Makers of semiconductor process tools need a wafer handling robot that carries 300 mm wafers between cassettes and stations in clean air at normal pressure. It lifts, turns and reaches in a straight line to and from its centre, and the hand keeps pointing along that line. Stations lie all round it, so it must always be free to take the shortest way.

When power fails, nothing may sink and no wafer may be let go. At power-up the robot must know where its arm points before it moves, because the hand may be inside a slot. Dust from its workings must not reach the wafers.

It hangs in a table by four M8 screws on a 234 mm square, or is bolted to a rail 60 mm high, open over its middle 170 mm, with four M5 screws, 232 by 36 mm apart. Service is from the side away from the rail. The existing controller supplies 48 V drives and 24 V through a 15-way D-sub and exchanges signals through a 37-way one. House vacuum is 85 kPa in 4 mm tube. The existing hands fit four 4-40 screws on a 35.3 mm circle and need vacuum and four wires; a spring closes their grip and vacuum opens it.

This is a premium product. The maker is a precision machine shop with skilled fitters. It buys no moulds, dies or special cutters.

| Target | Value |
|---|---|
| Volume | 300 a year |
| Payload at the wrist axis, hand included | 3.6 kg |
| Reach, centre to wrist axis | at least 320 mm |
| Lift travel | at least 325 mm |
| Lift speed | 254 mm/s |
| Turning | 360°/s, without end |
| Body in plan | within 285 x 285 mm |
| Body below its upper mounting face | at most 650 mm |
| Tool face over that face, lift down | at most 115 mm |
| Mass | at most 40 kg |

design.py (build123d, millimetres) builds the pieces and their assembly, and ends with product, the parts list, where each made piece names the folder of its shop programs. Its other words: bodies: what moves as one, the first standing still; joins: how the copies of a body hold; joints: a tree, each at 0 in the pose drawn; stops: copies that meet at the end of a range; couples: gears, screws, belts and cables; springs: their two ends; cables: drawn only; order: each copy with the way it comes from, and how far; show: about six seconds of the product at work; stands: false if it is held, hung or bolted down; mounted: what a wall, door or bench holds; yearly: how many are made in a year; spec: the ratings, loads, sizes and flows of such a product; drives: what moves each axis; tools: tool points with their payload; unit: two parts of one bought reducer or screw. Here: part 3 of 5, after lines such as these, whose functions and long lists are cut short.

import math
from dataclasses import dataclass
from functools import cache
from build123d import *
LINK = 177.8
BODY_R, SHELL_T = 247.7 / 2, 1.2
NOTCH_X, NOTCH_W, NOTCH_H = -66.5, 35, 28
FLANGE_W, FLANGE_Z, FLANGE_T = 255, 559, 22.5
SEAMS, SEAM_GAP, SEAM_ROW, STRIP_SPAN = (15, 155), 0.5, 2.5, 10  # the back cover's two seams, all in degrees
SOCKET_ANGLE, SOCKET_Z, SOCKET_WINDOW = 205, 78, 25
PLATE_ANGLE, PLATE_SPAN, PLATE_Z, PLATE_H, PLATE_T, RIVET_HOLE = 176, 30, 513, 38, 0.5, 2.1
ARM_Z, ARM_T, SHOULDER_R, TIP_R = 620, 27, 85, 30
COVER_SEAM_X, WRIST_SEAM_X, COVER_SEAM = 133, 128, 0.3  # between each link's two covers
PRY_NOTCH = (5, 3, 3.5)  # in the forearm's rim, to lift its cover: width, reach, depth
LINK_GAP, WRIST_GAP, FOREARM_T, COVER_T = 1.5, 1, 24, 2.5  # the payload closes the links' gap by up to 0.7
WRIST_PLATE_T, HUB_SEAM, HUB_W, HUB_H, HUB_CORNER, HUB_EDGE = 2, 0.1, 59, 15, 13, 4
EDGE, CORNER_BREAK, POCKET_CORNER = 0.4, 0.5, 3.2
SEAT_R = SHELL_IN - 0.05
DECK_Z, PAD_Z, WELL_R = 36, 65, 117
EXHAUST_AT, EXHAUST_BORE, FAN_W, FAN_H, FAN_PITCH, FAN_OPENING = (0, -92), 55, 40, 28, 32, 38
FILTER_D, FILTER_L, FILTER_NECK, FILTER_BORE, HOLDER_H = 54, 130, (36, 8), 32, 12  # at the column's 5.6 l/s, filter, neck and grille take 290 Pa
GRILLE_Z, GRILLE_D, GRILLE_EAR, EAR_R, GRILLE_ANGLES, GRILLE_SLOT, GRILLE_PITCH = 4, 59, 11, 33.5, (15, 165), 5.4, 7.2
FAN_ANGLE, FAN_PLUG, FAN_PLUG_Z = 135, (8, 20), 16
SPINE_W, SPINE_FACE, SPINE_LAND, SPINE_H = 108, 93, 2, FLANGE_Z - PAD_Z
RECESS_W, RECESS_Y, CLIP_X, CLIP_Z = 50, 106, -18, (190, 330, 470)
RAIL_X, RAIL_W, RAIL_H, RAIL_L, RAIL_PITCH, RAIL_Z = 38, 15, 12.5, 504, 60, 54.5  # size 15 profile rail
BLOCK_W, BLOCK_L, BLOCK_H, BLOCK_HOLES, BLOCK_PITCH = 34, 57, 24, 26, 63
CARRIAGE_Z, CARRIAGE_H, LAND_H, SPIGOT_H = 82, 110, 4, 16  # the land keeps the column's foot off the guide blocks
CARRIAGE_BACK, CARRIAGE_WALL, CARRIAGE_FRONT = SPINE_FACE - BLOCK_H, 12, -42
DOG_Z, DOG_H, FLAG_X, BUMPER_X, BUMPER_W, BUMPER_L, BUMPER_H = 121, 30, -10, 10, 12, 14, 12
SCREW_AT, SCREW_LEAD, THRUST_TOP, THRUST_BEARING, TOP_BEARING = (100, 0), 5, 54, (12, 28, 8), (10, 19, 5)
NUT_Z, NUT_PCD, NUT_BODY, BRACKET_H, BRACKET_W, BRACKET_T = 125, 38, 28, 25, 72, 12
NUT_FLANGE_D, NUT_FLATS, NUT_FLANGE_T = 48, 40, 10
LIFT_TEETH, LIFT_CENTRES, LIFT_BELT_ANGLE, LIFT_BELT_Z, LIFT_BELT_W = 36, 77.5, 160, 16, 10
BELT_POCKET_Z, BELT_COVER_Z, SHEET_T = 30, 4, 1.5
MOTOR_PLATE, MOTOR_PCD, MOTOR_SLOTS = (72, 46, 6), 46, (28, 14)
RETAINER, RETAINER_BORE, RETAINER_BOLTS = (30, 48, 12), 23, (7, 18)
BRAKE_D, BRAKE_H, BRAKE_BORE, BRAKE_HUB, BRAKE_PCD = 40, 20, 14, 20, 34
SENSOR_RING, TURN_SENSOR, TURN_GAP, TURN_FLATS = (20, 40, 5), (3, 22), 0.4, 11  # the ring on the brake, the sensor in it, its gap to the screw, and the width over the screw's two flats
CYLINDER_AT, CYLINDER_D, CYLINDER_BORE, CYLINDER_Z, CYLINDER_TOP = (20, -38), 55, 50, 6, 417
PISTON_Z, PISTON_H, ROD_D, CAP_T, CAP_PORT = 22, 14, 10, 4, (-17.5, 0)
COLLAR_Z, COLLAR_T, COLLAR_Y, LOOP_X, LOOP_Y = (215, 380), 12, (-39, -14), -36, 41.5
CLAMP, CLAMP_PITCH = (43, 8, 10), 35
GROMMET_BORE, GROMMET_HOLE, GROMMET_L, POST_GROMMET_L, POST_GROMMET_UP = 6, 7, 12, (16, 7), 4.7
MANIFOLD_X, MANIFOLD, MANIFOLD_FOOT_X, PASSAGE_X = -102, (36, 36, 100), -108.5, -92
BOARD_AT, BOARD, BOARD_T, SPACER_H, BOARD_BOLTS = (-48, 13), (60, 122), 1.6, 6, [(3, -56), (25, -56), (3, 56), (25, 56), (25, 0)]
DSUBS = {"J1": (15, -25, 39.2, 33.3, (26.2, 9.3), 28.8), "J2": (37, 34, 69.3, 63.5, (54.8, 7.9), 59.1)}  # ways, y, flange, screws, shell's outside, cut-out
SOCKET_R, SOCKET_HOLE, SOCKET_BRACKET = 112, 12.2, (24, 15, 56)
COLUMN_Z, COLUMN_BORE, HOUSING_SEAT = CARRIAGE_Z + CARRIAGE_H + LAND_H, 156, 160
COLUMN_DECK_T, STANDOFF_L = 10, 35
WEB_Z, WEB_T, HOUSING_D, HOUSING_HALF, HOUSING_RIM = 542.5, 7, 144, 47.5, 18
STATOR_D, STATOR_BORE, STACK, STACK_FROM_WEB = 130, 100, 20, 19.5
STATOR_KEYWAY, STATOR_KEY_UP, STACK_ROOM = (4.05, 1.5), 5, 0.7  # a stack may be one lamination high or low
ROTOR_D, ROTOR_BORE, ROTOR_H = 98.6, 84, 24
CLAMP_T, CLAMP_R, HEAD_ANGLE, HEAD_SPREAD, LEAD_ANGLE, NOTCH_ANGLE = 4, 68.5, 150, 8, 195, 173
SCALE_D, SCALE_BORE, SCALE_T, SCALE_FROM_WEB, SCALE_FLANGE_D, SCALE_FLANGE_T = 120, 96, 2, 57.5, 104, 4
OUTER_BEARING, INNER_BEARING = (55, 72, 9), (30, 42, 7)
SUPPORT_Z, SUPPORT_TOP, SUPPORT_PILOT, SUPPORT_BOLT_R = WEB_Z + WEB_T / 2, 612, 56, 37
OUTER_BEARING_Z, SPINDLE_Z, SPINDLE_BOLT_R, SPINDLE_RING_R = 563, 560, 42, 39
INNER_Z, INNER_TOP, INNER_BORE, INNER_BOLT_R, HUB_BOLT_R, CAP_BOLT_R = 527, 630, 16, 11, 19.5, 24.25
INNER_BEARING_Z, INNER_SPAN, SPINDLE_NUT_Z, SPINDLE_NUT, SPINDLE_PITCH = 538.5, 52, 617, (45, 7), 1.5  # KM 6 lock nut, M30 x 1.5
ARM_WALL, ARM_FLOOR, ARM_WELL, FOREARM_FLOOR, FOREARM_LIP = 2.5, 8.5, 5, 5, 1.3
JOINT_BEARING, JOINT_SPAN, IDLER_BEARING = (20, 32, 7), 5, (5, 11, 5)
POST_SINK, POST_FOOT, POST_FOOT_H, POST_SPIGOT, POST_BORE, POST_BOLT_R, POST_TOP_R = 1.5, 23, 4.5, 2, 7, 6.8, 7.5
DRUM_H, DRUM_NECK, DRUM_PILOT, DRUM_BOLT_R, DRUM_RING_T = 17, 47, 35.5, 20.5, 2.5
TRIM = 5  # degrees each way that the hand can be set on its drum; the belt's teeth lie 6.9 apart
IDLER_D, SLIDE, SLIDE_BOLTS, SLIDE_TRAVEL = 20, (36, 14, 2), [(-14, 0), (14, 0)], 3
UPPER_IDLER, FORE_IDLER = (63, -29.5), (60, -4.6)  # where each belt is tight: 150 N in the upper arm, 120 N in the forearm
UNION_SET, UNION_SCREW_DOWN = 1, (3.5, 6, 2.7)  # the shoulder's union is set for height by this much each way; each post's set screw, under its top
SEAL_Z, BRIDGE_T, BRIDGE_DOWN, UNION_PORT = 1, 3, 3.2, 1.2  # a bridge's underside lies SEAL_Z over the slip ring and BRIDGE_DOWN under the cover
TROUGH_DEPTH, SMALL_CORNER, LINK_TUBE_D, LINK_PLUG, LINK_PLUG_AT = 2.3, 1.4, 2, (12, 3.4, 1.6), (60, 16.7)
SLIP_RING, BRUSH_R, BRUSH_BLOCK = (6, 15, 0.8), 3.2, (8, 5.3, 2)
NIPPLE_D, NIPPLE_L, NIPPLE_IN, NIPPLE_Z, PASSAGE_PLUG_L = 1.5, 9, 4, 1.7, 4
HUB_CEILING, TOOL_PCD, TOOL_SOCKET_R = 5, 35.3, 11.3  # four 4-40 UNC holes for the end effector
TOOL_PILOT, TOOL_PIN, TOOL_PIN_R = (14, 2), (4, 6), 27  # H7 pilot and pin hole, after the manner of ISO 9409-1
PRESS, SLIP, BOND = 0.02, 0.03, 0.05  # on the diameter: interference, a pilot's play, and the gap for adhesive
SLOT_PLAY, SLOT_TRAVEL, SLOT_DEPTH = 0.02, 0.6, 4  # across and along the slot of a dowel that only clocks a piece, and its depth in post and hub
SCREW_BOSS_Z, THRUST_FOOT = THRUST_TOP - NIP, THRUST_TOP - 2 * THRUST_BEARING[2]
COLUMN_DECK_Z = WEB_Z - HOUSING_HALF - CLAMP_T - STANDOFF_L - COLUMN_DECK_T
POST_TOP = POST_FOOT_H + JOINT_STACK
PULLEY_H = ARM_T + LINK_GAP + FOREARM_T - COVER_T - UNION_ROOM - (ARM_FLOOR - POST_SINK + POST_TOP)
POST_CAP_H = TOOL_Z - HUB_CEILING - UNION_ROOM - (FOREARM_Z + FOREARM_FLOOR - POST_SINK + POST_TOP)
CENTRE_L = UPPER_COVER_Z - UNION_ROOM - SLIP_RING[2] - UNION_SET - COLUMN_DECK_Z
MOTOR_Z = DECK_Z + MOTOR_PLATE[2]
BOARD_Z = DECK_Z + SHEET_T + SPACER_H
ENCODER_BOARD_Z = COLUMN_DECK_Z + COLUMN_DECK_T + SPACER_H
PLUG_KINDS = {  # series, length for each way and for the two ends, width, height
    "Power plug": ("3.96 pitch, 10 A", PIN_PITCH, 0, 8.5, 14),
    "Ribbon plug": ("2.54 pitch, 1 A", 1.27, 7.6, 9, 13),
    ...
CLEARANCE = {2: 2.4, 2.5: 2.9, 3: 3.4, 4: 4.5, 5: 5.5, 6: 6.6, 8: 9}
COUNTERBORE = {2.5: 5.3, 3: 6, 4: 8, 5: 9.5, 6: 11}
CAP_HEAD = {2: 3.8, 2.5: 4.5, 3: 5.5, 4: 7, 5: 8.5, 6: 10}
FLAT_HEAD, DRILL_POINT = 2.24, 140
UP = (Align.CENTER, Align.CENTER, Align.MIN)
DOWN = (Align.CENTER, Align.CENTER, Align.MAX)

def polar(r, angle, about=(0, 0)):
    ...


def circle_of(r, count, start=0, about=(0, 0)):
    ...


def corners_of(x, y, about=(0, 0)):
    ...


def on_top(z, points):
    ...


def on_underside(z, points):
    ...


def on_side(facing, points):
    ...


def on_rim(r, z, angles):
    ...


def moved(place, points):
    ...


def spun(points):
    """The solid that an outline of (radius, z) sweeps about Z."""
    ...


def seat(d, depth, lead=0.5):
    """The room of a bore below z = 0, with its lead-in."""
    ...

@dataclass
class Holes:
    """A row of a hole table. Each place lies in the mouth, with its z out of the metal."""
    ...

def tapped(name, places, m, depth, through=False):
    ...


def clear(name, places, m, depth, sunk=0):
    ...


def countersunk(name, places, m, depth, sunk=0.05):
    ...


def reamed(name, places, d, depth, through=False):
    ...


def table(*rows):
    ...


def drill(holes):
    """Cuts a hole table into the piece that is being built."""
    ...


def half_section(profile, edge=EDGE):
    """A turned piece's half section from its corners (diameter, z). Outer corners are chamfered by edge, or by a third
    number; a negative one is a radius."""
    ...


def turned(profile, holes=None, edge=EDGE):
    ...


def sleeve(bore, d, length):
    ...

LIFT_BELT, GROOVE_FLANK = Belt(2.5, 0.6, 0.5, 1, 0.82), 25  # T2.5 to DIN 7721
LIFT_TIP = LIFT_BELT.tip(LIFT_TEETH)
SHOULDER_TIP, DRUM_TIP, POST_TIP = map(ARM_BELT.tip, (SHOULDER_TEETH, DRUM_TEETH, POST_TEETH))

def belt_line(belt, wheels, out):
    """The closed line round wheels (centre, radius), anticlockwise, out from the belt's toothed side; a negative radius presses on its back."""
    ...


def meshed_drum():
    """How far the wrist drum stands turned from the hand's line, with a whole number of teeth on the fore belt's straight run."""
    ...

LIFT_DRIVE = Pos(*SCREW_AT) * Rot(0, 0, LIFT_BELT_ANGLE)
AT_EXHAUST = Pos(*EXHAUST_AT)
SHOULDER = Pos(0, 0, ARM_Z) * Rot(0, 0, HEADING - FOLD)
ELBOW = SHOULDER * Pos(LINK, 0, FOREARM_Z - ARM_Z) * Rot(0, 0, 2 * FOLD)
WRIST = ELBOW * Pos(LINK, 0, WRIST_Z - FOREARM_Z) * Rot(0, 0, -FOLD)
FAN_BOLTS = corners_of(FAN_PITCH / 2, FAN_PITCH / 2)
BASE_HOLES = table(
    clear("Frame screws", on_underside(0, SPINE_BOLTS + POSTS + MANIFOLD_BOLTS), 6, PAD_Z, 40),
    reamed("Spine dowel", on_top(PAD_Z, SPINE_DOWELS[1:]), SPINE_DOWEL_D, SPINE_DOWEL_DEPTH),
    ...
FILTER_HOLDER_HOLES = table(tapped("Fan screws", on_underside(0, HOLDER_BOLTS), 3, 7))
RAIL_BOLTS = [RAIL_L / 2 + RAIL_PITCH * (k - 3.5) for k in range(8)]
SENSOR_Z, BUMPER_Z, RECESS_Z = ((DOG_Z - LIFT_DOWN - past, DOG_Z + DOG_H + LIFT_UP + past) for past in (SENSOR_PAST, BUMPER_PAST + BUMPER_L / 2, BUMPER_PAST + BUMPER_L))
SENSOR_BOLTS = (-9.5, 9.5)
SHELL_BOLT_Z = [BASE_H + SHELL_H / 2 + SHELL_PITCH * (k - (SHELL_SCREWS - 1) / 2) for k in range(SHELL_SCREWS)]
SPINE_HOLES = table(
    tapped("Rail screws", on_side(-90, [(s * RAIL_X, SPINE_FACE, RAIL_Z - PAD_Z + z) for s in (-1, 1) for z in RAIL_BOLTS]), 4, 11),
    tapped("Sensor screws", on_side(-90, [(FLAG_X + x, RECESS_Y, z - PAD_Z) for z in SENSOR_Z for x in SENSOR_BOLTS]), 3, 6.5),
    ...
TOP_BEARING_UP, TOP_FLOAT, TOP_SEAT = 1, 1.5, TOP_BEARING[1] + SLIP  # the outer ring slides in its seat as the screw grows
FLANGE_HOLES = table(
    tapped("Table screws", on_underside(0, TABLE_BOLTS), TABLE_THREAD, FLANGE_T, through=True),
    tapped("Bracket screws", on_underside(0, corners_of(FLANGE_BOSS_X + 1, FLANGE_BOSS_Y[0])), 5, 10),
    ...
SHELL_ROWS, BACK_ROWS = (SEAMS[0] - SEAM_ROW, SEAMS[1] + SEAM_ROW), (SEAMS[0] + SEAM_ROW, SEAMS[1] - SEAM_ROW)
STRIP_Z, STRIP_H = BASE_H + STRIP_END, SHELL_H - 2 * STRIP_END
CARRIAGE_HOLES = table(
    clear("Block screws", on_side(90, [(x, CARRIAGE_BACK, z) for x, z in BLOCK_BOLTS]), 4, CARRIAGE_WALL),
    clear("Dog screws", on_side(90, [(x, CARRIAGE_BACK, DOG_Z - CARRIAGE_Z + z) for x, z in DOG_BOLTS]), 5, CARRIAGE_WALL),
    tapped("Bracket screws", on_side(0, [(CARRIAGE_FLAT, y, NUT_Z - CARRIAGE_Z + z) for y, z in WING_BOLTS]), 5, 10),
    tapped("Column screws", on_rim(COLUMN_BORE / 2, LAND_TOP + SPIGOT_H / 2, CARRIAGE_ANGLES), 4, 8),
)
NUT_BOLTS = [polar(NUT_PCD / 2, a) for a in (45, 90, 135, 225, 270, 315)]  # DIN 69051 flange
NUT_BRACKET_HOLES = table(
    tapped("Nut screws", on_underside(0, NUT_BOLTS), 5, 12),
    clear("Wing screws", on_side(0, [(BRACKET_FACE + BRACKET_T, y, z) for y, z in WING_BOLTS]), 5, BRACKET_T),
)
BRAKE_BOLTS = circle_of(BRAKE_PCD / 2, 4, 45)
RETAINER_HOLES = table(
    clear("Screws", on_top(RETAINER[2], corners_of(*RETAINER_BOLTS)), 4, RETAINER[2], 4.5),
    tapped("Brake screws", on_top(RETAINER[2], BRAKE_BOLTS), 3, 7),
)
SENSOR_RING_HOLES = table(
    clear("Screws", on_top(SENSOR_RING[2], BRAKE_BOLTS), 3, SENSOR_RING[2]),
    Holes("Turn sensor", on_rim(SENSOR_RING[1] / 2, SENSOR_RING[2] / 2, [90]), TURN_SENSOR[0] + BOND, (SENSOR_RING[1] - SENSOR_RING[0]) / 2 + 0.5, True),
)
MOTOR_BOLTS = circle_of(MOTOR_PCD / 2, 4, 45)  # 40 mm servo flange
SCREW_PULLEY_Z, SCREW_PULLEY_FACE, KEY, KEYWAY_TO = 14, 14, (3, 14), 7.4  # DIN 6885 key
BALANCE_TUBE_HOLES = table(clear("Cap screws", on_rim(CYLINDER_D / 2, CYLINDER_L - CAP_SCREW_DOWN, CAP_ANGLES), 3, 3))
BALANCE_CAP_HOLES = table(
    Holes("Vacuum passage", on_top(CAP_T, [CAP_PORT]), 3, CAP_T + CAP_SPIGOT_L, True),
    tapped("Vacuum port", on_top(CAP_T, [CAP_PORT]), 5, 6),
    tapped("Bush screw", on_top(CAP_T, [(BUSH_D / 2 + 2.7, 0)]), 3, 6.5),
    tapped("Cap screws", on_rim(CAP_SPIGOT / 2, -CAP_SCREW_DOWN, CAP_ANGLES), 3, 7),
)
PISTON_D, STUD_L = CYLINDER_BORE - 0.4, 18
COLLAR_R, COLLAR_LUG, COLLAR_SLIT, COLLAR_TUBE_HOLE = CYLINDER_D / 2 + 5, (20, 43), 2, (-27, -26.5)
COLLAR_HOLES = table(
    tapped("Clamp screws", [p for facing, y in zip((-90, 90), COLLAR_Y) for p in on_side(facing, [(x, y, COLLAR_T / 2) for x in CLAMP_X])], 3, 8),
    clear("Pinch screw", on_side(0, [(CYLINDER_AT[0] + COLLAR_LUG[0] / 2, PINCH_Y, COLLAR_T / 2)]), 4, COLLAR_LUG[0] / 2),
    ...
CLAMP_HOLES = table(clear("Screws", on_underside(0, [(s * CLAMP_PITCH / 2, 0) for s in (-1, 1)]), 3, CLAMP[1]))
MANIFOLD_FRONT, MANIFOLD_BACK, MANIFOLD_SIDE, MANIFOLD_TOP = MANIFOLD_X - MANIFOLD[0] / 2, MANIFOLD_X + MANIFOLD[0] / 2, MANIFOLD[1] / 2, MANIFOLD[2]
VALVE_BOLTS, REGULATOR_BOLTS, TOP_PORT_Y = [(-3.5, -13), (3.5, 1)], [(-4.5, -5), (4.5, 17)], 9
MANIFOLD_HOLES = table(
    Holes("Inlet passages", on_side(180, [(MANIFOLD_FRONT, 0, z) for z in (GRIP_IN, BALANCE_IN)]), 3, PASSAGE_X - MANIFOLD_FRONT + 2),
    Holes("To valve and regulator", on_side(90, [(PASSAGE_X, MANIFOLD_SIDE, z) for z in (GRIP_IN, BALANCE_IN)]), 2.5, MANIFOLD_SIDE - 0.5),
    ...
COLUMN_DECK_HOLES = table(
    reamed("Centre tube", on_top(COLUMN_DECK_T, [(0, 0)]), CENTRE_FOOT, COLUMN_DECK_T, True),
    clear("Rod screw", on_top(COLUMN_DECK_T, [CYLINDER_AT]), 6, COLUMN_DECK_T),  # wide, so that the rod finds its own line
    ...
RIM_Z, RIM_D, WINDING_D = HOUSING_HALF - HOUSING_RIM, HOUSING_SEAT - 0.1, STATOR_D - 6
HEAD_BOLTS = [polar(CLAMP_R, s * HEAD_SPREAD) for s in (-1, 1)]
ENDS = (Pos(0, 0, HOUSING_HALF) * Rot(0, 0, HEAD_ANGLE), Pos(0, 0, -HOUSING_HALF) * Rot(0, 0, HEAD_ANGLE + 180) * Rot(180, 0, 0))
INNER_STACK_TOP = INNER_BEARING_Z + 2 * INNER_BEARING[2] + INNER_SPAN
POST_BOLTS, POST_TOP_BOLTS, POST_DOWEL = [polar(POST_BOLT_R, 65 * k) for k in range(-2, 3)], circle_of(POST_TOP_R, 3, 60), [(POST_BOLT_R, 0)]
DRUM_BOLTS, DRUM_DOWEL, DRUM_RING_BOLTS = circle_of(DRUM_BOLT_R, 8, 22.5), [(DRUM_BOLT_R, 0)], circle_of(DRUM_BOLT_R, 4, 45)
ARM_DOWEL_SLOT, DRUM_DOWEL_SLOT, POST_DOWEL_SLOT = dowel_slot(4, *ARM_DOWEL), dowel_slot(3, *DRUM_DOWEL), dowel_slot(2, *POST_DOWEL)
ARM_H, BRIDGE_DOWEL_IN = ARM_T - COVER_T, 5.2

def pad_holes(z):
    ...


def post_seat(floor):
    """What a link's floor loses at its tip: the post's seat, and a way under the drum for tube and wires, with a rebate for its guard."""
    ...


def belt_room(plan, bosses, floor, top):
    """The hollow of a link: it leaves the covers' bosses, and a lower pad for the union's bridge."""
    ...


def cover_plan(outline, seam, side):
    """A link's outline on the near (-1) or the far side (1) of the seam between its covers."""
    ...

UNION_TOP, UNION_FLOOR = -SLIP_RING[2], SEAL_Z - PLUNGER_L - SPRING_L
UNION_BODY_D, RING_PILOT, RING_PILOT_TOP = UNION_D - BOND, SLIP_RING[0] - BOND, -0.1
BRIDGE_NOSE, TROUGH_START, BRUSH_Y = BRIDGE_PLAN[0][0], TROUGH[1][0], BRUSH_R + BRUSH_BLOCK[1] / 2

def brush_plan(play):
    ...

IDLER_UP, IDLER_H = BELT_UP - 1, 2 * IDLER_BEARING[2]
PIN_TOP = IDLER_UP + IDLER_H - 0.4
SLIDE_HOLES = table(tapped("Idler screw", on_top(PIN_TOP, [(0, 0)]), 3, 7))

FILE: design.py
def make_tensioner_slide():  # pushed against the belt, then clamped by two screws
    with BuildPart() as slide:
        with BuildSketch():
            RectangleRounded(*SLIDE[:2], 3)
            with Locations(SLIDE_BOLTS):
                SlotCenterToCenter(2 * SLIDE_TRAVEL, CLEARANCE[3], rotation=90, mode=Mode.SUBTRACT)
        extrude(amount=SLIDE[2])
        Cylinder(3.3, IDLER_UP, align=UP)
        Cylinder(IDLER_BEARING[0] / 2, PIN_TOP, align=UP)
        chamfer(slide.edges().group_by(Axis.Z)[-1], 0.3)
        drill(SLIDE_HOLES)
    return slide.part


IDLER_RIM, IDLER_RIM_D, IDLER_BORE = 0.8, IDLER_D + 2, IDLER_BEARING[1] + SLIP
IDLER = [
    (IDLER_BORE, 0, 0.2), (IDLER_RIM_D, 0), (IDLER_RIM_D, IDLER_RIM), (IDLER_D, IDLER_RIM), (IDLER_D, IDLER_H - IDLER_RIM),
    (IDLER_RIM_D, IDLER_H - IDLER_RIM), (IDLER_RIM_D, IDLER_H), (IDLER_BORE, IDLER_H, 0.2),
]


def make_idler():  # its rims guide the belt
    return turned(IDLER, edge=0)


FOREARM_H = FOREARM_T - COVER_T
PRY_AT = (72, TIP_R)
FORE_COVER_BOLTS = [(-24, 0), (22, -24), (22, 24), (72, -24), (122, -24), (122, 14)]
WRIST_COVER_BOLTS = [(138, -24), (138, 14)]  # their bosses clear the belt's teeth over the tensioner's whole travel
FOREARM_HOLES = table(
    *pad_holes(FOREARM_H - BRIDGE_DOWN),
    clear("Drum screws", on_top(FOREARM_FLOOR, DRUM_BOLTS), 3, FOREARM_FLOOR),
    tapped("Cover screws", on_top(FOREARM_H, FORE_COVER_BOLTS + WRIST_COVER_BOLTS), 2.5, 7),
    tapped("Slide screws", on_top(FOREARM_FLOOR, moved(Pos(*FORE_IDLER), SLIDE_BOLTS)), 3, FOREARM_FLOOR, through=True),
    countersunk("Post screws", on_underside(0, moved(Pos(LINK, 0), POST_BOLTS)), 3, FOREARM_FLOOR - POST_SINK),
)


def forearm_plan(inset):
    with BuildSketch() as plan:
        with Locations((LINK / 2, 0)):
            SlotCenterToCenter(LINK, 2 * (TIP_R - inset))
    return plan.sketch


def make_forearm():
    with BuildPart() as arm:
        extrude(forearm_plan(0), amount=FOREARM_T)
        chamfer([*arm.edges().group_by(Axis.Z)[0], *arm.edges().group_by(Axis.Z)[-1]], EDGE)
        extrude(Pos(0, 0, FOREARM_H) * forearm_plan(FOREARM_LIP), amount=COVER_T, mode=Mode.SUBTRACT)
        add(belt_room(forearm_plan(ARM_WALL), FORE_COVER_BOLTS + WRIST_COVER_BOLTS, FOREARM_FLOOR, FOREARM_H), mode=Mode.SUBTRACT)
        with Locations(on_underside(0, [(0, 0)])):
            add(seat(DRUM_PILOT, FOREARM_FLOOR), mode=Mode.SUBTRACT)
        extrude(DRUM_DOWEL_SLOT, amount=FOREARM_FLOOR, mode=Mode.SUBTRACT)
        add(post_seat(FOREARM_FLOOR), mode=Mode.SUBTRACT)
        with BuildSketch(Plane.XY.offset(FOREARM_T)):
            with Locations(PRY_AT):
                SlotOverall(2 * PRY_NOTCH[1], PRY_NOTCH[0], rotation=90)
        extrude(amount=-PRY_NOTCH[2], mode=Mode.SUBTRACT)
        drill(FOREARM_HOLES)
    return arm.part


FORE_COVER_HOLES = table(countersunk("Screws", on_top(COVER_T, FORE_COVER_BOLTS), 2.5, COVER_T))
WRIST_COVER_HOLES = table(countersunk("Screws", on_top(COVER_T, WRIST_COVER_BOLTS), 2.5, COVER_T))


def make_forearm_cover():  # let into the forearm's top; carries nothing, and comes off with the hand on, for the tensioner
    with BuildPart() as cover:
        extrude(cover_plan(forearm_plan(FOREARM_LIP + 0.1), WRIST_SEAM_X, -1), amount=COVER_T)
        drill(FORE_COVER_HOLES)
    return cover.part


def make_wrist_cover():
    with BuildPart() as cover:
        extrude(cover_plan(forearm_plan(FOREARM_LIP + 0.1), WRIST_SEAM_X, 1), amount=COVER_T)
        with Locations((LINK, 0)):
            Hole(DRUM_NECK / 2 + 0.5)
        drill(WRIST_COVER_HOLES)
    return cover.part


HUB_PILOT, HUB_PILOT_H, HUB_ROOM, HUB_WAY_W, HUB_SUNK = 52, 2.5, 28.5, 3, 6.5
WRIST_PLATE_H, HUB_SEAT, HUB_SEAL = WRIST_PLATE_T + HUB_PILOT_H, HUB_PILOT_H - HUB_SEAM, HUB_H - HUB_CEILING - BRIDGE_DOWN
HUB_WAY = [(BRUSH_BLOCK[0] / 2 + 0.5, BRUSH_Y), (TOOL_SOCKET_R - 2, BRUSH_Y), (TOOL_SOCKET_R, 0)]  # from the brushes to the socket
WRIST_PLATE_HOLES = table(reamed("Dowel", on_top(WRIST_PLATE_H, DRUM_DOWEL), 3 - PRESS, WRIST_PLATE_H, True))


def trim_slots(width):
    """Arcs round the drum's screws. Plate and hub turn together on the drum until the hand lies on its radial line, and are then clamped."""
    with BuildSketch() as slots:
        with PolarLocations(0, len(DRUM_BOLTS), 180 / len(DRUM_BOLTS)):
            SlotArc(Edge.make_circle(DRUM_BOLT_R, start_angle=-TRIM, end_angle=TRIM), width)
    return slots.sketch


def make_wrist_plate():
    with BuildPart() as plate:
        with BuildSketch():
            RectangleRounded(HUB_W, HUB_W, HUB_CORNER)
        extrude(amount=WRIST_PLATE_T)
        chamfer(plate.edges().group_by(Axis.Z)[0], EDGE)
        Cylinder((HUB_PILOT - 2 * SLIP) / 2, WRIST_PLATE_H, align=UP)
        with Locations(on_underside(0, [(0, 0)])):
            add(seat(DRUM_PILOT, WRIST_PLATE_H), mode=Mode.SUBTRACT)
        extrude(trim_slots(CLEARANCE[3]), amount=WRIST_PLATE_H, dir=(0, 0, 1), mode=Mode.SUBTRACT)
        drill(WRIST_PLATE_HOLES)
    return plate.part


WRIST_HUB_HOLES = table(
    tapped("Tool screws", on_top(HUB_H, circle_of(TOOL_PCD / 2, 4, 45)), 2.845, 7),
    reamed("Tool pin", on_top(HUB_H, [polar(TOOL_PIN_R, 45)]), *TOOL_PIN),
    Holes("Vacuum port", on_top(HUB_H - TOOL_PILOT[1], [(0, 0)]), UNION_PORT, HUB_H - TOOL_PILOT[1] - HUB_SEAL, True),  # the end effector's O-ring 4 x 1.5 seals round it
    Holes("Tool socket", on_top(HUB_H, [(TOOL_SOCKET_R, 0)]), 5.1, HUB_H - HUB_SEAL, True),
)


def make_wrist_hub():
    with BuildPart() as hub:
        with BuildSketch():
            RectangleRounded(HUB_W, HUB_W, HUB_CORNER)
        extrude(amount=HUB_H)
        fillet(hub.edges().group_by(Axis.Z)[-1], HUB_EDGE)
        with Locations(on_underside(0, [(0, 0)])):
            add(seat(HUB_PILOT, HUB_SEAT), mode=Mode.SUBTRACT)
        extrude(Pos(0, 0, HUB_SEAT) * DRUM_DOWEL_SLOT, amount=SLOT_DEPTH, mode=Mode.SUBTRACT)
        Cylinder(HUB_ROOM / 2, HUB_SEAL, align=UP, mode=Mode.SUBTRACT)  # the union's plunger bears on its ceiling
        extrude(Pos(0, 0, HUB_SEAL) * brush_plan(SLIP), amount=BRUSH_BLOCK[2], mode=Mode.SUBTRACT)
        with BuildSketch(Plane.XY.offset(HUB_SEAL)):
            for ends in zip(HUB_WAY, HUB_WAY[1:]):
                SlotArc(Edge.make_line(*ends), HUB_WAY_W)
        extrude(amount=BRUSH_BLOCK[2], dir=(0, 0, 1), mode=Mode.SUBTRACT)
        with Locations((0, 0, HUB_H)):
            add(seat(*TOOL_PILOT), mode=Mode.SUBTRACT)
        extrude(trim_slots(CLEARANCE[3]), amount=HUB_H, dir=(0, 0, 1), mode=Mode.SUBTRACT)
        extrude(Pos(0, 0, HUB_H) * trim_slots(COUNTERBORE[3]), amount=HUB_SUNK, dir=(0, 0, -1), mode=Mode.SUBTRACT)
        drill(WRIST_HUB_HOLES)
    return hub.part


# ================================================================ Bought pieces
@cache
def make_screw(kind, m, length):
    """ISO 4762 cap, ISO 7380 button, ISO 10642 countersunk or ISO 4026 set screw."""
    r, lead = m / 2, 0.11 * m
    shank = [(0, -length), (r - lead, -length), (r, lead - length)]
    if kind == "ISO4762":
        top, head = m, [(r, 0), (CAP_HEAD[m] / 2, 0), (CAP_HEAD[m] / 2, 0.9 * m), (0.45 * CAP_HEAD[m], m)]
    elif kind == "ISO7380":
        top, head = 0.55 * m, [(r, 0), (0.95 * m, 0), (0.95 * m, 0.08 * m), (0.86 * m, 0.22 * m), (0.66 * m, 0.42 * m), (0.39 * m, 0.55 * m)]
    elif kind == "ISO10642":
        top, head = 0, [(r, r - FLAT_HEAD * r), (FLAT_HEAD * r, 0)]
    else:
        top, head = 0, [(r, 0)]
    key = m * {"ISO4762": 0.8, "ISO4026": 0.5}.get(kind, 0.62)
    with BuildPart() as screw:
        add(spun([*shank, *head, (0, top)]))
        with BuildSketch(Plane.XY.offset(top)):
            RegularPolygon(key / 2, 6, major_radius=False)
        extrude(amount=-0.45 * m, mode=Mode.SUBTRACT)
    return screw.part


@cache
def make_dowel(d, length):
    return turned([(0, 0), (d, 0), (d, length), (0, length)], edge=d / 10)


def make_stud():
    return turned([(0, -STUD_L), (5, -STUD_L), (5, 0), (0, 0)], edge=0.5)


def make_ring(bore, d, length):
    return turned(sleeve(bore, d, length), edge=0)


def make_hexagon(across, bore, height):
    with BuildPart() as hexagon:
        with BuildSketch():
            RegularPolygon(across / 2, 6, major_radius=False)
            Circle(bore / 2, mode=Mode.SUBTRACT)
        extrude(amount=height)
    return hexagon.part


@cache
def make_inner_ring(bore, d, width):
    land = bore + 0.32 * (d - bore)
    return turned([(bore, 0, 0.3), (land, 0), (land, width), (bore, width, 0.3)], edge=0)


@cache
def make_outer_ring(bore, d, width):
    land = bore + 0.32 * (d - bore) + 0.6
    return turned([(land, 0), (d, 0, 0.3), (d, width, 0.3), (land, width)], edge=0)


def make_top_bearing(inner):
    """A ring of the bearing that floats in the flange. Its balls keep the outer ring; they are drawn as one with it"""
    bore, d, width = TOP_BEARING
    with BuildPart() as ring:
        add((make_inner_ring if inner else make_outer_ring)(*TOP_BEARING))
        with Locations((0, 0, width / 2)):
            Torus((bore + d) / 4, 1.25 if inner else 1.2, mode=Mode.SUBTRACT if inner else Mode.ADD)
    return ring.part


def make_o_ring(bore, cord):
    with BuildPart() as ring:
        Torus((bore + cord) / 2, cord / 2)
    return ring.part

def make_rivet():
    grip = SHELL_T + PLATE_T
    return turned([(0, -grip - 1.2), (1.6, -grip - 1.1), (3.5, -grip), (2, -grip), (2, 0), (3.5, 0), (1.6, 1.1), (0, 1.2)], edge=0)


def rail_section(play):
    with BuildSketch() as section:
        Rectangle(RAIL_W + 2 * play, RAIL_H + play, align=(Align.CENTER, Align.MAX))
        with Locations([(s * (RAIL_W / 2 + 0.5), -RAIL_H + 4) for s in (-1, 1)]):
            Circle(2 - play, mode=Mode.SUBTRACT)
    return section.sketch


RAIL_HOLES = table(Holes("Screws", on_side(-90, [(0, -RAIL_H, z) for z in RAIL_BOLTS]), 4.5, RAIL_H, True, counterbore=(7.5, 5.3), seat=5.3))
BLOCK_THREADS = table(tapped("Screws", on_side(-90, [(x, -BLOCK_H, z) for x, z in corners_of(BLOCK_HOLES / 2, BLOCK_HOLES / 2)]), 4, 6))


def make_rail():
    with BuildPart() as rail:
        extrude(rail_section(0), amount=RAIL_L)
        drill(RAIL_HOLES)
    return rail.part


def make_guide_block():
    with BuildPart() as block:
        with BuildSketch():
            with Locations((0, -BLOCK_H)):
                Rectangle(BLOCK_W, BLOCK_H - 4.5, align=(Align.CENTER, Align.MIN))
            add(rail_section(0.05), mode=Mode.SUBTRACT)
        extrude(amount=BLOCK_L / 2, both=True)
        with Locations(on_side(0, [(BLOCK_W / 2, 5 - BLOCK_H, BLOCK_L / 2 - 4)])):  # grease nipple
            Cylinder(2, 5, align=UP)
        drill(BLOCK_THREADS)
    return block.part


LOCK_NUT = (19, 12, 7)
TOP_BEARING_Z, BRAKE_Z = FLANGE_Z + TOP_BEARING_UP, THRUST_TOP + RETAINER[2]
SCREW_END_Z, SCREW_TOP_Z, TRACK_Z = 6, TOP_BEARING_Z + TOP_BEARING[2] + 1, BRAKE_Z + BRAKE_H + SENSOR_RING[2] + 1
KEY_DEPTH = 1.8
KEY_PLACES = [Pos(d / 2 - KEY_DEPTH, 0, z) for d, z in ((THRUST_BEARING[0], SCREW_PULLEY_Z + 8), (BRAKE_BORE, BRAKE_Z + BRAKE_H / 2))]


def make_ball_screw():  # without its ball track
    journal, top = THRUST_BEARING[0], TOP_BEARING[0] + 0.01
    with BuildPart() as screw:
        revolve(half_section([
            (0, SCREW_END_Z), (journal, SCREW_END_Z), (journal, THRUST_TOP), (BRAKE_BORE, THRUST_TOP, 0), (BRAKE_BORE, TRACK_Z), (16, TRACK_Z), (16, FLANGE_Z - 3),
            (12.5, FLANGE_Z - 3), (12.5, TOP_BEARING_Z, 0), (top, TOP_BEARING_Z), (top, SCREW_TOP_Z, 0.8), (0, SCREW_TOP_Z),
        ]), Axis.Z)
        with Locations(KEY_PLACES):
            add(make_key(), mode=Mode.SUBTRACT)
        with Locations([(s * (TURN_FLATS + BRAKE_BORE) / 2, 0, BRAKE_Z + BRAKE_H) for s in (-1, 1)]):  # two flats for the turn sensor
            Box(BRAKE_BORE, BRAKE_BORE, SENSOR_RING[2], align=UP, mode=Mode.SUBTRACT)
    return screw.part


BRAKE_DISC = (28, 2, 4)  # its diameter, and its faces over the brake's foot
BRAKE_HOLES = table(clear("Screws", on_top(BRAKE_H, BRAKE_BOLTS), 3, BRAKE_H))


def make_brake():
    d, low, high, bore = BRAKE_DISC[0] + 0.5, BRAKE_DISC[1] - 0.05, BRAKE_DISC[2] + 0.05, BRAKE_HUB + 0.5
    return turned([(bore, 0), (BRAKE_D, 0), (BRAKE_D, BRAKE_H, 0.5), (bore, BRAKE_H), (bore, high), (d, high), (d, low), (bore, low)], BRAKE_HOLES, 0)


def make_brake_hub():
    d, low, high, bore = *BRAKE_DISC, BRAKE_BORE + SLIP
    with BuildPart() as hub:
        revolve(half_section([(bore, low), (d, low), (d, high), (BRAKE_HUB, high), (BRAKE_HUB, BRAKE_H - low), (bore, BRAKE_H - low, 0.4)], 0), Axis.Z)
        Box(BRAKE_BORE / 2 + 1.4, KEY[0], BRAKE_H, align=(Align.MIN, Align.CENTER, Align.MIN), mode=Mode.SUBTRACT)
    return hub.part


def make_key():
    with BuildPart() as key:
        with BuildSketch(Plane.YZ):
            SlotOverall(KEY[1], KEY[0], rotation=90)
        extrude(amount=KEY[0])
    return key.part


BALL_NUT_HOLES = table(clear("Screws", on_underside(-NUT_FLANGE_T, NUT_BOLTS), 5, NUT_FLANGE_T))


def make_ball_nut():
    with BuildPart() as nut:
        Cylinder(NUT_FLANGE_D / 2, NUT_FLANGE_T, align=DOWN)
        Box(NUT_FLATS, NUT_FLANGE_D, NUT_FLANGE_T, align=DOWN, mode=Mode.INTERSECT)
        Cylinder(NUT_BODY / 2, 32, align=UP)
        Hole(8.05)
        drill(BALL_NUT_HOLES)
    return nut.part


MOTOR_W, MOTOR_STAGES, MOTOR_SHAFT = 40, (70, 26), (8, 25)  # winding and encoder; shaft
MOTOR_FLANGE_T = 5
MOTOR_HOLES = table(clear("Screws", on_top(MOTOR_FLANGE_T, MOTOR_BOLTS), 4, MOTOR_FLANGE_T))


def make_lift_motor():
    with BuildPart() as motor:
        z = 0
        for length, width in zip(MOTOR_STAGES, (MOTOR_W, MOTOR_W - 3)):
            with BuildSketch(Plane.XY.offset(z)):
                RectangleRounded(width, width, 4 if z == 0 else 8)
            extrude(amount=length)
            z += length
        Cylinder(15, 2.5, align=DOWN)
        Cylinder(MOTOR_SHAFT[0] / 2 + 0.03, 120, mode=Mode.SUBTRACT)
        with Locations(on_top(MOTOR_FLANGE_T, MOTOR_BOLTS)):  # the corners are fluted for the screws
            Cylinder(4.8, z, align=UP, mode=Mode.SUBTRACT)
        drill(MOTOR_HOLES)
    return motor.part


def make_lift_motor_shaft():
    d, length = MOTOR_SHAFT
    with BuildPart() as shaft:
        revolve(half_section([(0, -length), (d, -length), (d, 59.95), (0, 59.95)]), Axis.Z)
        with Locations((d / 2 - 0.5, 0, -length)):
            Box(2, d, 20, align=(Align.MIN, Align.CENTER, Align.MIN), mode=Mode.SUBTRACT)
    return shaft.part


MOTOR_PULLEY_Z, SET_SCREW_UP = LIFT_BELT_Z - 1.5, 16.5
MOTOR_PULLEY_THREADS = table(tapped("Set screw", on_rim(9, SET_SCREW_UP, [0]), 4, 6, through=True))


def make_motor_pulley():
    bore, tip, face = MOTOR_SHAFT[0] + 0.02, LIFT_TIP, LIFT_BELT_W + 1
    with BuildPart() as pulley:
        revolve(half_section([(bore, 0), (32, 0), (32, 1), (tip, 1), (tip, face + 1), (32, face + 1), (32, face + 2), (18, face + 2), (18, 20), (bore, 20)], 0), Axis.Z)
        extrude(Pos(0, 0, 1) * LIFT_BELT.grooves(LIFT_TEETH), amount=face, mode=Mode.SUBTRACT)
        drill(MOTOR_PULLEY_THREADS)
    return pulley.part


LIFT_WHEELS = [((0, 0), LIFT_TIP / 2), ((LIFT_CENTRES, 0), LIFT_TIP / 2)]
UPPER_WHEELS = [((0, 0), SHOULDER_TIP / 2), (UPPER_IDLER, -IDLER_D / 2), ((LINK, 0), DRUM_TIP / 2)]
FORE_WHEELS = [((0, 0), POST_TIP / 2), (FORE_IDLER, -IDLER_D / 2), ((LINK, 0), DRUM_TIP / 2)]


def make_belt(belt, wheels, width):  # its back only, without teeth
    with BuildPart() as back:
        extrude(Face(belt_line(belt, wheels, belt.back), [belt_line(belt, wheels, 0)]), amount=width, dir=(0, 0, 1))
    return back.part


FAN_HOLES = table(clear("Screws", on_top(FAN_H, FAN_BOLTS), 3, FAN_H))


def make_fan():  # without its blades
    with BuildPart() as fan:
        with BuildSketch():
            RectangleRounded(FAN_W, FAN_W, 3)
            Circle(FAN_OPENING / 2, mode=Mode.SUBTRACT)
        extrude(amount=FAN_H)
        Cylinder(11, FAN_H - 1, align=UP)
        with PolarLocations(0, 2, 0, 180):
            Box(FAN_W - 1, 1.5, 4, align=UP)
        drill(FAN_HOLES)
    return fan.part


def make_filter():  # as a hollow cylinder, without its pleats
    neck, length = FILTER_NECK[0] + 0.08, FILTER_NECK[1]
    return turned([(FILTER_BORE, -length), (neck, -length), (neck, 0), (FILTER_D, 0), (FILTER_D, FILTER_L), (0, FILTER_L), (0, FILTER_L - 3), (FILTER_BORE, FILTER_L - 3)], edge=0.5)


def make_fan_plug():
    d, length = FAN_PLUG[0] - 2 * BOND, FAN_PLUG[1]
    return turned([(0, 0), (d - 1.5, 0), (d - 1.5, 6), (d, 6), (d, length), (0, length)])


def make_limit_sensor():
    with BuildPart() as sensor:
        Box(25.4, 6.4, 2.5, align=UP)
        Box(13, 6.4, 15, align=UP)
        with Locations((0, 0, 6)):
            Box(5, 7, 10, align=UP, mode=Mode.SUBTRACT)
        with Locations([(x, 0) for x in SENSOR_BOLTS]):
            Hole(1.6)
    return sensor.part


def make_turn_sensor():
    d, length = TURN_SENSOR
    return turned([(0, 0), (d, 0), (d, length), (0, length)], edge=0.2)


BUMPER_HOLES = table(clear("Screw", on_top(BUMPER_H, [(0, 0)]), 3, BUMPER_H, 4))


def make_bumper():
    with BuildPart() as bumper:
        Box(BUMPER_W, BUMPER_L, BUMPER_H, align=UP)
        drill(BUMPER_HOLES)
    return bumper.part


SENSOR_CABLE = 2.5


def make_cable_clip():
    with BuildPart() as clip:
        Box(10, 10, SENSOR_CABLE + 1.3, align=UP)
        Box(SENSOR_CABLE + 0.2, 10, SENSOR_CABLE + 0.2, align=UP, mode=Mode.SUBTRACT)
    return clip.part


def make_grommet(length):
    return make_ring(GROMMET_BORE, GROMMET_HOLE - 2 * BOND, length)


STANDOFF_THREADS = table(tapped("Screw", on_underside(-STANDOFF_L, [(0, 0)]), 3, 8))


def make_standoff():
    with BuildPart() as standoff:
        with BuildSketch():
            RegularPolygon(5.5 / 2, 6, major_radius=False)
        extrude(amount=-STANDOFF_L)
        Cylinder(1.5, 8, align=UP)
        drill(STANDOFF_THREADS)
    return standoff.part


FITTING_L = 9


def make_fitting():
    with BuildPart() as fitting:
        revolve(half_section([(2.4, -4), (5, -4), (5, 0), (8, 0), (8, FITTING_L - 2), (6, FITTING_L - 2), (6, FITTING_L - 1), (7.6, FITTING_L - 1), (7.6, FITTING_L), (4, FITTING_L), (4, 1), (2.4, 1)], 0), Axis.Z)
    return fitting.part


ELBOW_FITTING = (13, 4.5)  # its mouth from the thread's axis, and over the face


def make_elbow_fitting():
    reach, up = ELBOW_FITTING
    with BuildPart() as fitting:
        Cylinder(2.5, 4, align=DOWN)
        Cylinder(4.2, 8.5, align=UP)
        with BuildSketch(Plane.YZ):
            with Locations((0, up)):
                Circle(3.7)
        extrude(amount=reach)
        with BuildSketch(Plane.YZ.offset(-2)):
            with Locations((0, up)):
                Circle(2)
        extrude(amount=reach + 2, mode=Mode.SUBTRACT)
        Cylinder(1.2, 2 * up, mode=Mode.SUBTRACT)
    return fitting.part


VALVE, REGULATOR = (12, 36, 15), (16, 42, 18)


def make_subplate_unit(size, bolts, d, ports, adjuster=0):
    """A valve or regulator that is screwed to the manifold's face, with its passage open and without its gasket"""
    with BuildPart() as unit:
        Box(*size, align=UP)
        with Locations([(0, y) for y in ports]):
            Cylinder(1.25, 6, align=UP, mode=Mode.SUBTRACT)
        with Locations((0, sum(ports) / 2, 6)):
            Box(3, abs(ports[1] - ports[0]) + 3, 3, mode=Mode.SUBTRACT)
        with Locations(bolts):
            Hole(d / 2)
        if adjuster:
            with Locations((0, -size[1] / 3, size[2])):
                Cylinder(adjuster / 2, adjuster, align=UP)
    return unit.part


def make_vacuum_switch():
    return turned([(0, -4), (5, -4), (5, 0), (9, 0), (9, 3), (11, 3), (11, 12), (0, 12)], edge=0)


def make_dsub(ways, y, flange, screws, shell, cut_out):
    with BuildPart() as dsub:
        with BuildSketch():
            RectangleRounded(12.5, flange, 1)
            with Locations((0, -screws / 2), (0, screws / 2)):
                Circle(1.5, mode=Mode.SUBTRACT)
        extrude(amount=SPACER_H)
        with BuildSketch() as outline:
            Trapezoid(*shell, 80, rotation=90)
            fillet(outline.vertices(), 2.4)
        extrude(amount=-6)
        with BuildSketch(Plane.XY.offset(-6)):
            offset(outline.sketch, -0.5)
        extrude(amount=5.5, mode=Mode.SUBTRACT)
    return dsub.part


def make_jack_post():
    with BuildPart() as post:
        add(make_hexagon(4.75, 2.2, 4.5))
        Cylinder(1.5, 6, align=DOWN)
    return post.part


def plug_size(kind, ways):
    """Length, width and height of a board plug, mated."""
    _, a_way, ends, width, height = PLUG_KINDS[kind]
    return a_way * ways + ends, width, height


@cache
def make_plug(kind, ways):
    length, width, height = plug_size(kind, ways)
    with BuildPart() as plug:
        Box(length, width, height, align=UP)
        with Locations((0, -width / 2, height)):  # the key
            Box(3, 1.6, height, mode=Mode.SUBTRACT)
    return plug.part


def make_prealigner_socket():
    return turned([(0, -12), (12, -12), (12, 0), (22, 0), (22, 2), (12, 2), (12, 7), (8, 7), (8, 2), (0, 2)], edge=0)


def make_dust_cap():
    return turned([(11.9, 3), (14, 3), (14, 9, 1), (0, 9), (0, 7), (11.9, 7)], edge=0)


END_TURNS = (7, 12)  # the far side's, and the leads' side's


def make_stator():
    far, near = END_TURNS
    with BuildPart() as stator:
        revolve(half_section([
            (STATOR_BORE, 0), (STATOR_BORE + 3, 0), (STATOR_BORE + 3, -near, -2), (WINDING_D - 2, -near, -2), (WINDING_D - 2, 0), (STATOR_D, 0), (STATOR_D, STACK), (WINDING_D - 2, STACK),
            (WINDING_D - 2, STACK + far, -2), (STATOR_BORE + 3, STACK + far, -2), (STATOR_BORE + 3, STACK), (STATOR_BORE, STACK),
        ], 0), Axis.Z)
        with Locations((STATOR_D / 2, 0)):
            Box(2 * STATOR_KEYWAY[1], STATOR_KEYWAY[0], STACK, align=UP, mode=Mode.SUBTRACT)
    return stator.part


def make_spindle_nut():
    with BuildPart() as nut:
        revolve(half_section(sleeve(INNER_BEARING[0], *SPINDLE_NUT)), Axis.Z)
        with PolarLocations(SPINDLE_NUT[0] / 2, 4):
            Box(4, 5, SPINDLE_NUT[1], align=UP, mode=Mode.SUBTRACT)
    return nut.part


def make_rotor():
    return turned(sleeve(ROTOR_BORE, ROTOR_D, ROTOR_H))


HEAD_H, HEAD_W = 16, 27
HEAD_HOLES = table(clear("Screws", on_top(HEAD_H, HEAD_BOLTS), 3, HEAD_H))


def make_read_head():
    with BuildPart() as head:
        with Locations((54, 0)):
            Box(20, HEAD_W, HEAD_H, align=(Align.MIN, Align.CENTER, Align.MIN))
        with Locations((0, 0, SCALE_FROM_WEB - HOUSING_HALF - CLAMP_T + SCALE_T / 2)):
            Cylinder(SCALE_D / 2 + 1.5, SCALE_T + 1.2, mode=Mode.SUBTRACT)
        drill(HEAD_HOLES)
    return head.part


def make_brush_block():  # with a wire brush on each of the slip ring's four tracks
    with BuildPart() as block:
        extrude(Pos(0, 0, SEAL_Z) * brush_plan(0), amount=BRUSH_BLOCK[2])
        with Locations([(0, BRUSH_R + 0.5 + k) for k in range(4)]):
            Box(2, 0.4, SEAL_Z, align=UP)
    return block.part


def make_nipple():
    return turned([(1, 0), (NIPPLE_D, 0), (NIPPLE_D, NIPPLE_L - 2.5), (NIPPLE_D + 0.3, NIPPLE_L - 2.5), (NIPPLE_D - 0.1, NIPPLE_L), (1, NIPPLE_L)], edge=0)


def make_link_plug():
    with BuildPart() as plug:
        Box(*LINK_PLUG, align=UP)
        with Locations((0, 0, LINK_PLUG[2])):  # where its halves meet
            Box(0.4, LINK_PLUG[1], 0.6, mode=Mode.SUBTRACT)
    return plug.part


def make_tool_socket():
    return turned([(0, -HUB_CEILING), (5, -HUB_CEILING), (5, 0), (3.6, 0), (3.6, -3), (0, -3)], edge=0)


# ================================================================ Where the pieces stand
AT_PAD, AT_SCREW, AT_CYLINDER = Pos(0, 0, PAD_Z), Pos(*SCREW_AT), Pos(*CYLINDER_AT)
AT_FLANGE, AT_CARRIAGE, AT_COLUMN, AT_DECK, AT_WEB = (Pos(0, 0, z) for z in (FLANGE_Z, CARRIAGE_Z, COLUMN_Z, COLUMN_DECK_Z, WEB_Z))
AT_RAILS = [Pos(s * RAIL_X, SPINE_FACE, RAIL_Z) for s in (-1, 1)]
AT_SENSORS = [Pos(FLAG_X, RECESS_Y, z) * Rot(90, 0, 0) for z in SENSOR_Z]
AT_BUMPERS = [Pos(BUMPER_X, RECESS_Y, z) * Rot(90, 0, 0) for z in BUMPER_Z]
AT_STRIPS = [Pos(0, 0, STRIP_Z) * Rot(0, 0, a) for a in SEAMS]
AT_DOG = Pos(0, CARRIAGE_BACK, DOG_Z + DOG_H) * Rot(-90, 0, 0)
AT_NUT, AT_RETAINER = AT_SCREW * Pos(0, 0, NUT_Z), AT_SCREW * Pos(0, 0, THRUST_TOP)
AT_KEYWAY = AT_SCREW * Rot(0, 0, LIFT_BELT_ANGLE)
AT_THRUST = [AT_SCREW * Pos(0, 0, THRUST_FOOT + k * THRUST_BEARING[2]) for k in (0, 1)]
AT_TOP_BEARING, AT_BRAKE = (AT_SCREW * Pos(0, 0, z) for z in (TOP_BEARING_Z, BRAKE_Z))
AT_SENSOR_RING = AT_BRAKE * Pos(0, 0, BRAKE_H)
AT_TURN_SENSOR = AT_SENSOR_RING * on_side(90, [(0, BRAKE_BORE / 2 + TURN_GAP, SENSOR_RING[2] / 2)])[0]
AT_MOTOR = LIFT_DRIVE * Pos(LIFT_CENTRES, 0)
AT_MOTOR_PLATE, AT_MOTOR_PULLEY = AT_MOTOR * Pos(0, 0, DECK_Z), AT_MOTOR * Pos(0, 0, MOTOR_PULLEY_Z)
AT_BELT_COVER = LIFT_DRIVE * Pos(0, 0, BELT_COVER_Z - SHEET_T)
AT_TUBE, AT_CAP, AT_PISTON = (AT_CYLINDER * Pos(0, 0, z) for z in (CYLINDER_Z, CYLINDER_TOP, PISTON_Z))
AT_COLLARS = [Pos(0, 0, z) for z in COLLAR_Z]
AT_COLLAR_DOWELS = [p for at in AT_COLLARS for p in COLLAR_HOLES["Dowel"].seats(at)]  # pressed in flush
AT_CLAMPS = [
    *[Pos(LOOP_X, COLLAR_Y[0], z + COLLAR_T / 2) * Rot(90, 0, 0) for z in COLLAR_Z],
    Pos(LOOP_X, COLLAR_Y[1], COLLAR_Z[1] + COLLAR_T / 2) * Rot(-90, 0, 0),
    Pos(LOOP_X, LOOP_Y, COLUMN_DECK_Z + COLUMN_DECK_T / 2) * Rot(-90, 0, 0),
]
AT_ELBOWS = [Pos(PASSAGE_X, -TOP_PORT_Y, PAD_Z + MANIFOLD_TOP) * Rot(0, 0, -90), AT_CAP * Pos(*CAP_PORT, CAP_T) * Rot(0, 0, 158)]
AT_BALANCE_OUTLET = MANIFOLD_HOLES["Balance port"].seats(AT_PAD)[0]
AT_FAN, AT_HOLDER = AT_EXHAUST * Pos(0, 0, GRILLE_Z) * Rot(0, 0, FAN_ANGLE), AT_EXHAUST * Pos(0, 0, GRILLE_Z + FAN_H)
AT_PLATE, AT_BOARD, AT_ENCODER_BOARD = Pos(*BOARD_AT, DECK_Z), Pos(*BOARD_AT, BOARD_Z), Pos(0, 0, ENCODER_BOARD_Z)
AT_DSUBS = [Pos(NOTCH_X, dsub[1], DECK_Z + SHEET_T) for dsub in DSUBS.values()]
AT_BRACKET, AT_SOCKET = Pos(0, 0, DECK_Z) * Rot(0, 0, SOCKET_ANGLE), on_rim(SOCKET_R, SOCKET_Z, [SOCKET_ANGLE])[0]
AT_CLAMP_RINGS = [AT_WEB * end for end in ENDS]
AT_HEADS = [at * Pos(0, 0, CLAMP_T) for at in AT_CLAMP_RINGS]
AT_STATORS, AT_ROTORS, AT_SCALES = ([AT_WEB * flip * Pos(0, 0, z) for flip in (Rot(0, 0, 0), Rot(180, 0, 0))] for z in (STACK_FROM_WEB, SPINDLE_Z - WEB_Z, SCALE_FROM_WEB))
AT_SUPPORT, AT_INNER, AT_PULLEY = (Pos(0, 0, z) for z in (SUPPORT_Z, INNER_Z, INNER_TOP))
AT_BEARING_CAPS = [Pos(0, 0, SUPPORT_TOP), *on_underside(INNER_BEARING_Z, [(0, 0)])]
AT_OUTER = SHOULDER * Pos(0, 0, SPINDLE_Z - ARM_Z)
AT_OUTER_BEARINGS = [Pos(0, 0, z) for z in (OUTER_BEARING_Z, SUPPORT_TOP - OUTER_BEARING[2])]
AT_INNER_BEARINGS = [Pos(0, 0, z) for z in (INNER_BEARING_Z, INNER_STACK_TOP - INNER_BEARING[2])]
AT_FLOORS = [SHOULDER * Pos(0, 0, ARM_FLOOR), ELBOW * Pos(0, 0, FOREARM_FLOOR)]
AT_POSTS = [floor * Pos(LINK, 0, -POST_SINK) for floor in AT_FLOORS]
AT_POST_TOPS = [post * Pos(0, 0, POST_TOP) for post in AT_POSTS]
AT_JOINT_BEARINGS = [post * Pos(0, 0, z) for post in AT_POSTS for z in (POST_FOOT_H, POST_TOP - JOINT_BEARING[2])]
AT_JOINT_SPACERS = [lower * Pos(0, 0, JOINT_BEARING[2]) for lower in AT_JOINT_BEARINGS[::2]]
AT_WRIST_DRUM = WRIST * Rot(0, 0, meshed_drum())
AT_DRUMS = [joint * Pos(0, 0, -DRUM_H) for joint in (ELBOW, AT_WRIST_DRUM)]
AT_DRUM_RINGS = [drum * Pos(0, 0, -DRUM_RING_T) for drum in AT_DRUMS]
AT_SLIDES = [floor * Pos(*idler) for floor, idler in zip(AT_FLOORS, (UPPER_IDLER, FORE_IDLER))]
AT_IDLER_BEARINGS = [slide * Pos(0, 0, IDLER_UP + k * IDLER_BEARING[2]) for slide in AT_SLIDES for k in (0, 1)]
AT_WASHERS = [*BALANCE_CAP_HOLES["Bush screw"].seats(AT_CAP), *[slide * Pos(0, 0, IDLER_UP + IDLER_H) for slide in AT_SLIDES]]
AT_POST_GROMMETS = [post * Pos(0, 0, POST_GROMMET_UP) for post in AT_POSTS]
AT_GROMMETS = [collar * Pos(*COLLAR_TUBE_HOLE) for collar in AT_COLLARS]
AT_UPPER_COVER, AT_FORE_COVER, AT_HUB = SHOULDER * Pos(0, 0, ARM_H), ELBOW * Pos(0, 0, FOREARM_H), WRIST * Pos(0, 0, WRIST_PLATE_T + HUB_SEAM)
AT_CENTRE = AT_DECK * Rot(0, 0, 120)
AT_UNIONS = [AT_CENTRE * Pos(0, 0, CENTRE_L + UNION_SET - UNION_TOP) * Rot(0, 0, 180), AT_POST_TOPS[0] * Pos(0, 0, PULLEY_H), AT_POST_TOPS[1] * Pos(0, 0, POST_CAP_H)]
AT_PLUNGERS = [at * Pos(0, 0, SEAL_Z) for at in AT_UNIONS]
AT_BRIDGES = [cover * Pos(0, 0, -BRIDGE_DOWN) for cover in (AT_UPPER_COVER, AT_FORE_COVER)]
AT_BRUSHES = [at * Pos(0, 0, -SEAL_Z) for at in (*AT_BRIDGES, AT_HUB * Pos(0, 0, HUB_SEAL))]
AT_NIPPLES, AT_PASSAGE_PLUGS = ([at * on_side(0, [(x, 0, NIPPLE_Z)])[0] for at in AT_BRIDGES] for x in (TROUGH_START - NIPPLE_IN, BRIDGE_NOSE))
AT_LINK_PLUGS = [at * Pos(*LINK_PLUG_AT, BRIDGE_T - TROUGH_DEPTH) for at in AT_BRIDGES]


def across(holes, thickness, at):
    """Screw seats on the far side of a wall whose holes are drilled from the near one."""
    return [at * p * Pos(0, 0, -thickness) * Rot(180, 0, 0) for p in holes.places]


def over(holes, height, at=Location()):
    """Screw seats at a height over tapped holes."""
    return [at * p * Pos(0, 0, height) for p in holes.places]


def on_union(holes, d, length, at):
    """The seat of a set screw whose tip bears on the union in a post of that diameter."""
    return over(holes["Union screw"], (UNION_BODY_D - d) / 2 + length, at)


# Screws: standard, thread, length and seats. All on what moves or turns are set with thread-locker
WASHER = (3.2, 7, 0.5)
SCREWS = {
    "Base screw": ("ISO4762", 6, 35, BASE_HOLES["Frame screws"].seats()),
    "Flange screw": ("ISO4762", 6, 25, FLANGE_HOLES["Frame screws"].seats(AT_FLANGE)),
    "Rail screw": ("ISO4762", 4, 16, [p for at in AT_RAILS for p in RAIL_HOLES["Screws"].seats(at)]),
    "Sensor screw": ("ISO4762", 3, 8, over(SPINE_HOLES["Sensor screws"], 2.5, AT_PAD)),
    "Bumper screw": ("ISO4762", 3, 12, [p for at in AT_BUMPERS for p in BUMPER_HOLES["Screw"].seats(at)]),
    "Shell screw": ("ISO7380", 3, 5, [p for z in SHELL_BOLT_Z for p in on_rim(BODY_R, z, SHELL_ROWS)]),
    "Strip screw": ("ISO7380", 3, 5, [p for z in SHELL_BOLT_Z for p in on_rim(BODY_R, z, BACK_ROWS)]),
    "Back cover screw": ("ISO7380", 3, 5, over(SPINE_HOLES["Back cover screws"], BODY_R - SEAT_R, AT_PAD)),
    "Block screw": ("ISO4762", 4, 16, across(CARRIAGE_HOLES["Block screws"], CARRIAGE_WALL, AT_CARRIAGE)),
    "Dog screw": ("ISO7380", 5, 20, across(CARRIAGE_HOLES["Dog screws"], CARRIAGE_WALL, AT_CARRIAGE)),
    "Nut screw": ("ISO4762", 5, 20, BALL_NUT_HOLES["Screws"].seats(AT_NUT)),
    "Wing screw": ("ISO4762", 5, 20, NUT_BRACKET_HOLES["Wing screws"].seats(AT_NUT)),
    "Retainer screw": ("ISO4762", 4, 16, RETAINER_HOLES["Screws"].seats(AT_RETAINER)),
    "Brake screw": ("ISO4762", 3, 30, SENSOR_RING_HOLES["Screws"].seats(AT_SENSOR_RING)),
    "Fan screw": ("ISO7380", 3, 35, over(FILTER_HOLDER_HOLES["Fan screws"], FAN_H + SHEET_T, AT_HOLDER)),
    "Grille screw": ("ISO7380", 3, 6, over(BASE_HOLES["Grille screws"], SHEET_T)),
    "Motor screw": ("ISO4762", 4, 10, MOTOR_HOLES["Screws"].seats(AT_MOTOR * Pos(0, 0, MOTOR_Z))),

    "Motor plate screw": ("ISO4762", 4, 12, over(BASE_HOLES["Motor plate screws"], MOTOR_PLATE[2])),
    "Pulley set screw": ("ISO4026", 4, 5, over(MOTOR_PULLEY_THREADS["Set screw"], -0.5, AT_MOTOR_PULLEY)),
    "Belt cover screw": ("ISO7380", 3, 6, over(BASE_HOLES["Belt cover screws"], SHEET_T)),
    "Cylinder screw": ("ISO7380", 3, 8, BALANCE_TUBE_HOLES["Cap screws"].seats(AT_TUBE)),
    "Bush screw": ("ISO7380", 3, 6, [AT_WASHERS[0] * Pos(0, 0, WASHER[2])]),
    "Rod screw": ("ISO4762", 5, 20, over(COLUMN_DECK_HOLES["Rod screw"], 1, AT_DECK)),
    "Pinch screw": ("ISO4762", 4, 20, [p for at in AT_COLLARS for p in COLLAR_HOLES["Pinch screw"].seats(at)]),
    "Cable clamp screw": ("ISO7380", 3, 14, [p for at in AT_CLAMPS for p in across(CLAMP_HOLES["Screws"], CLAMP[1], at)]),
    "Valve screw": ("ISO4762", 2, 20, over(MANIFOLD_HOLES["Valve screws"], VALVE[2], AT_PAD)),
    "Regulator screw": ("ISO4762", 3, 25, over(MANIFOLD_HOLES["Regulator screws"], REGULATOR[2], AT_PAD)),
    "Base board screw": ("ISO4762", 3, 16, over(BASE_HOLES["Board screws"], SHEET_T + SPACER_H + BOARD_T)),
    "Socket bracket screw": ("ISO4762", 3, 8, over(BASE_HOLES["Socket bracket screws"], SHEET_T)),
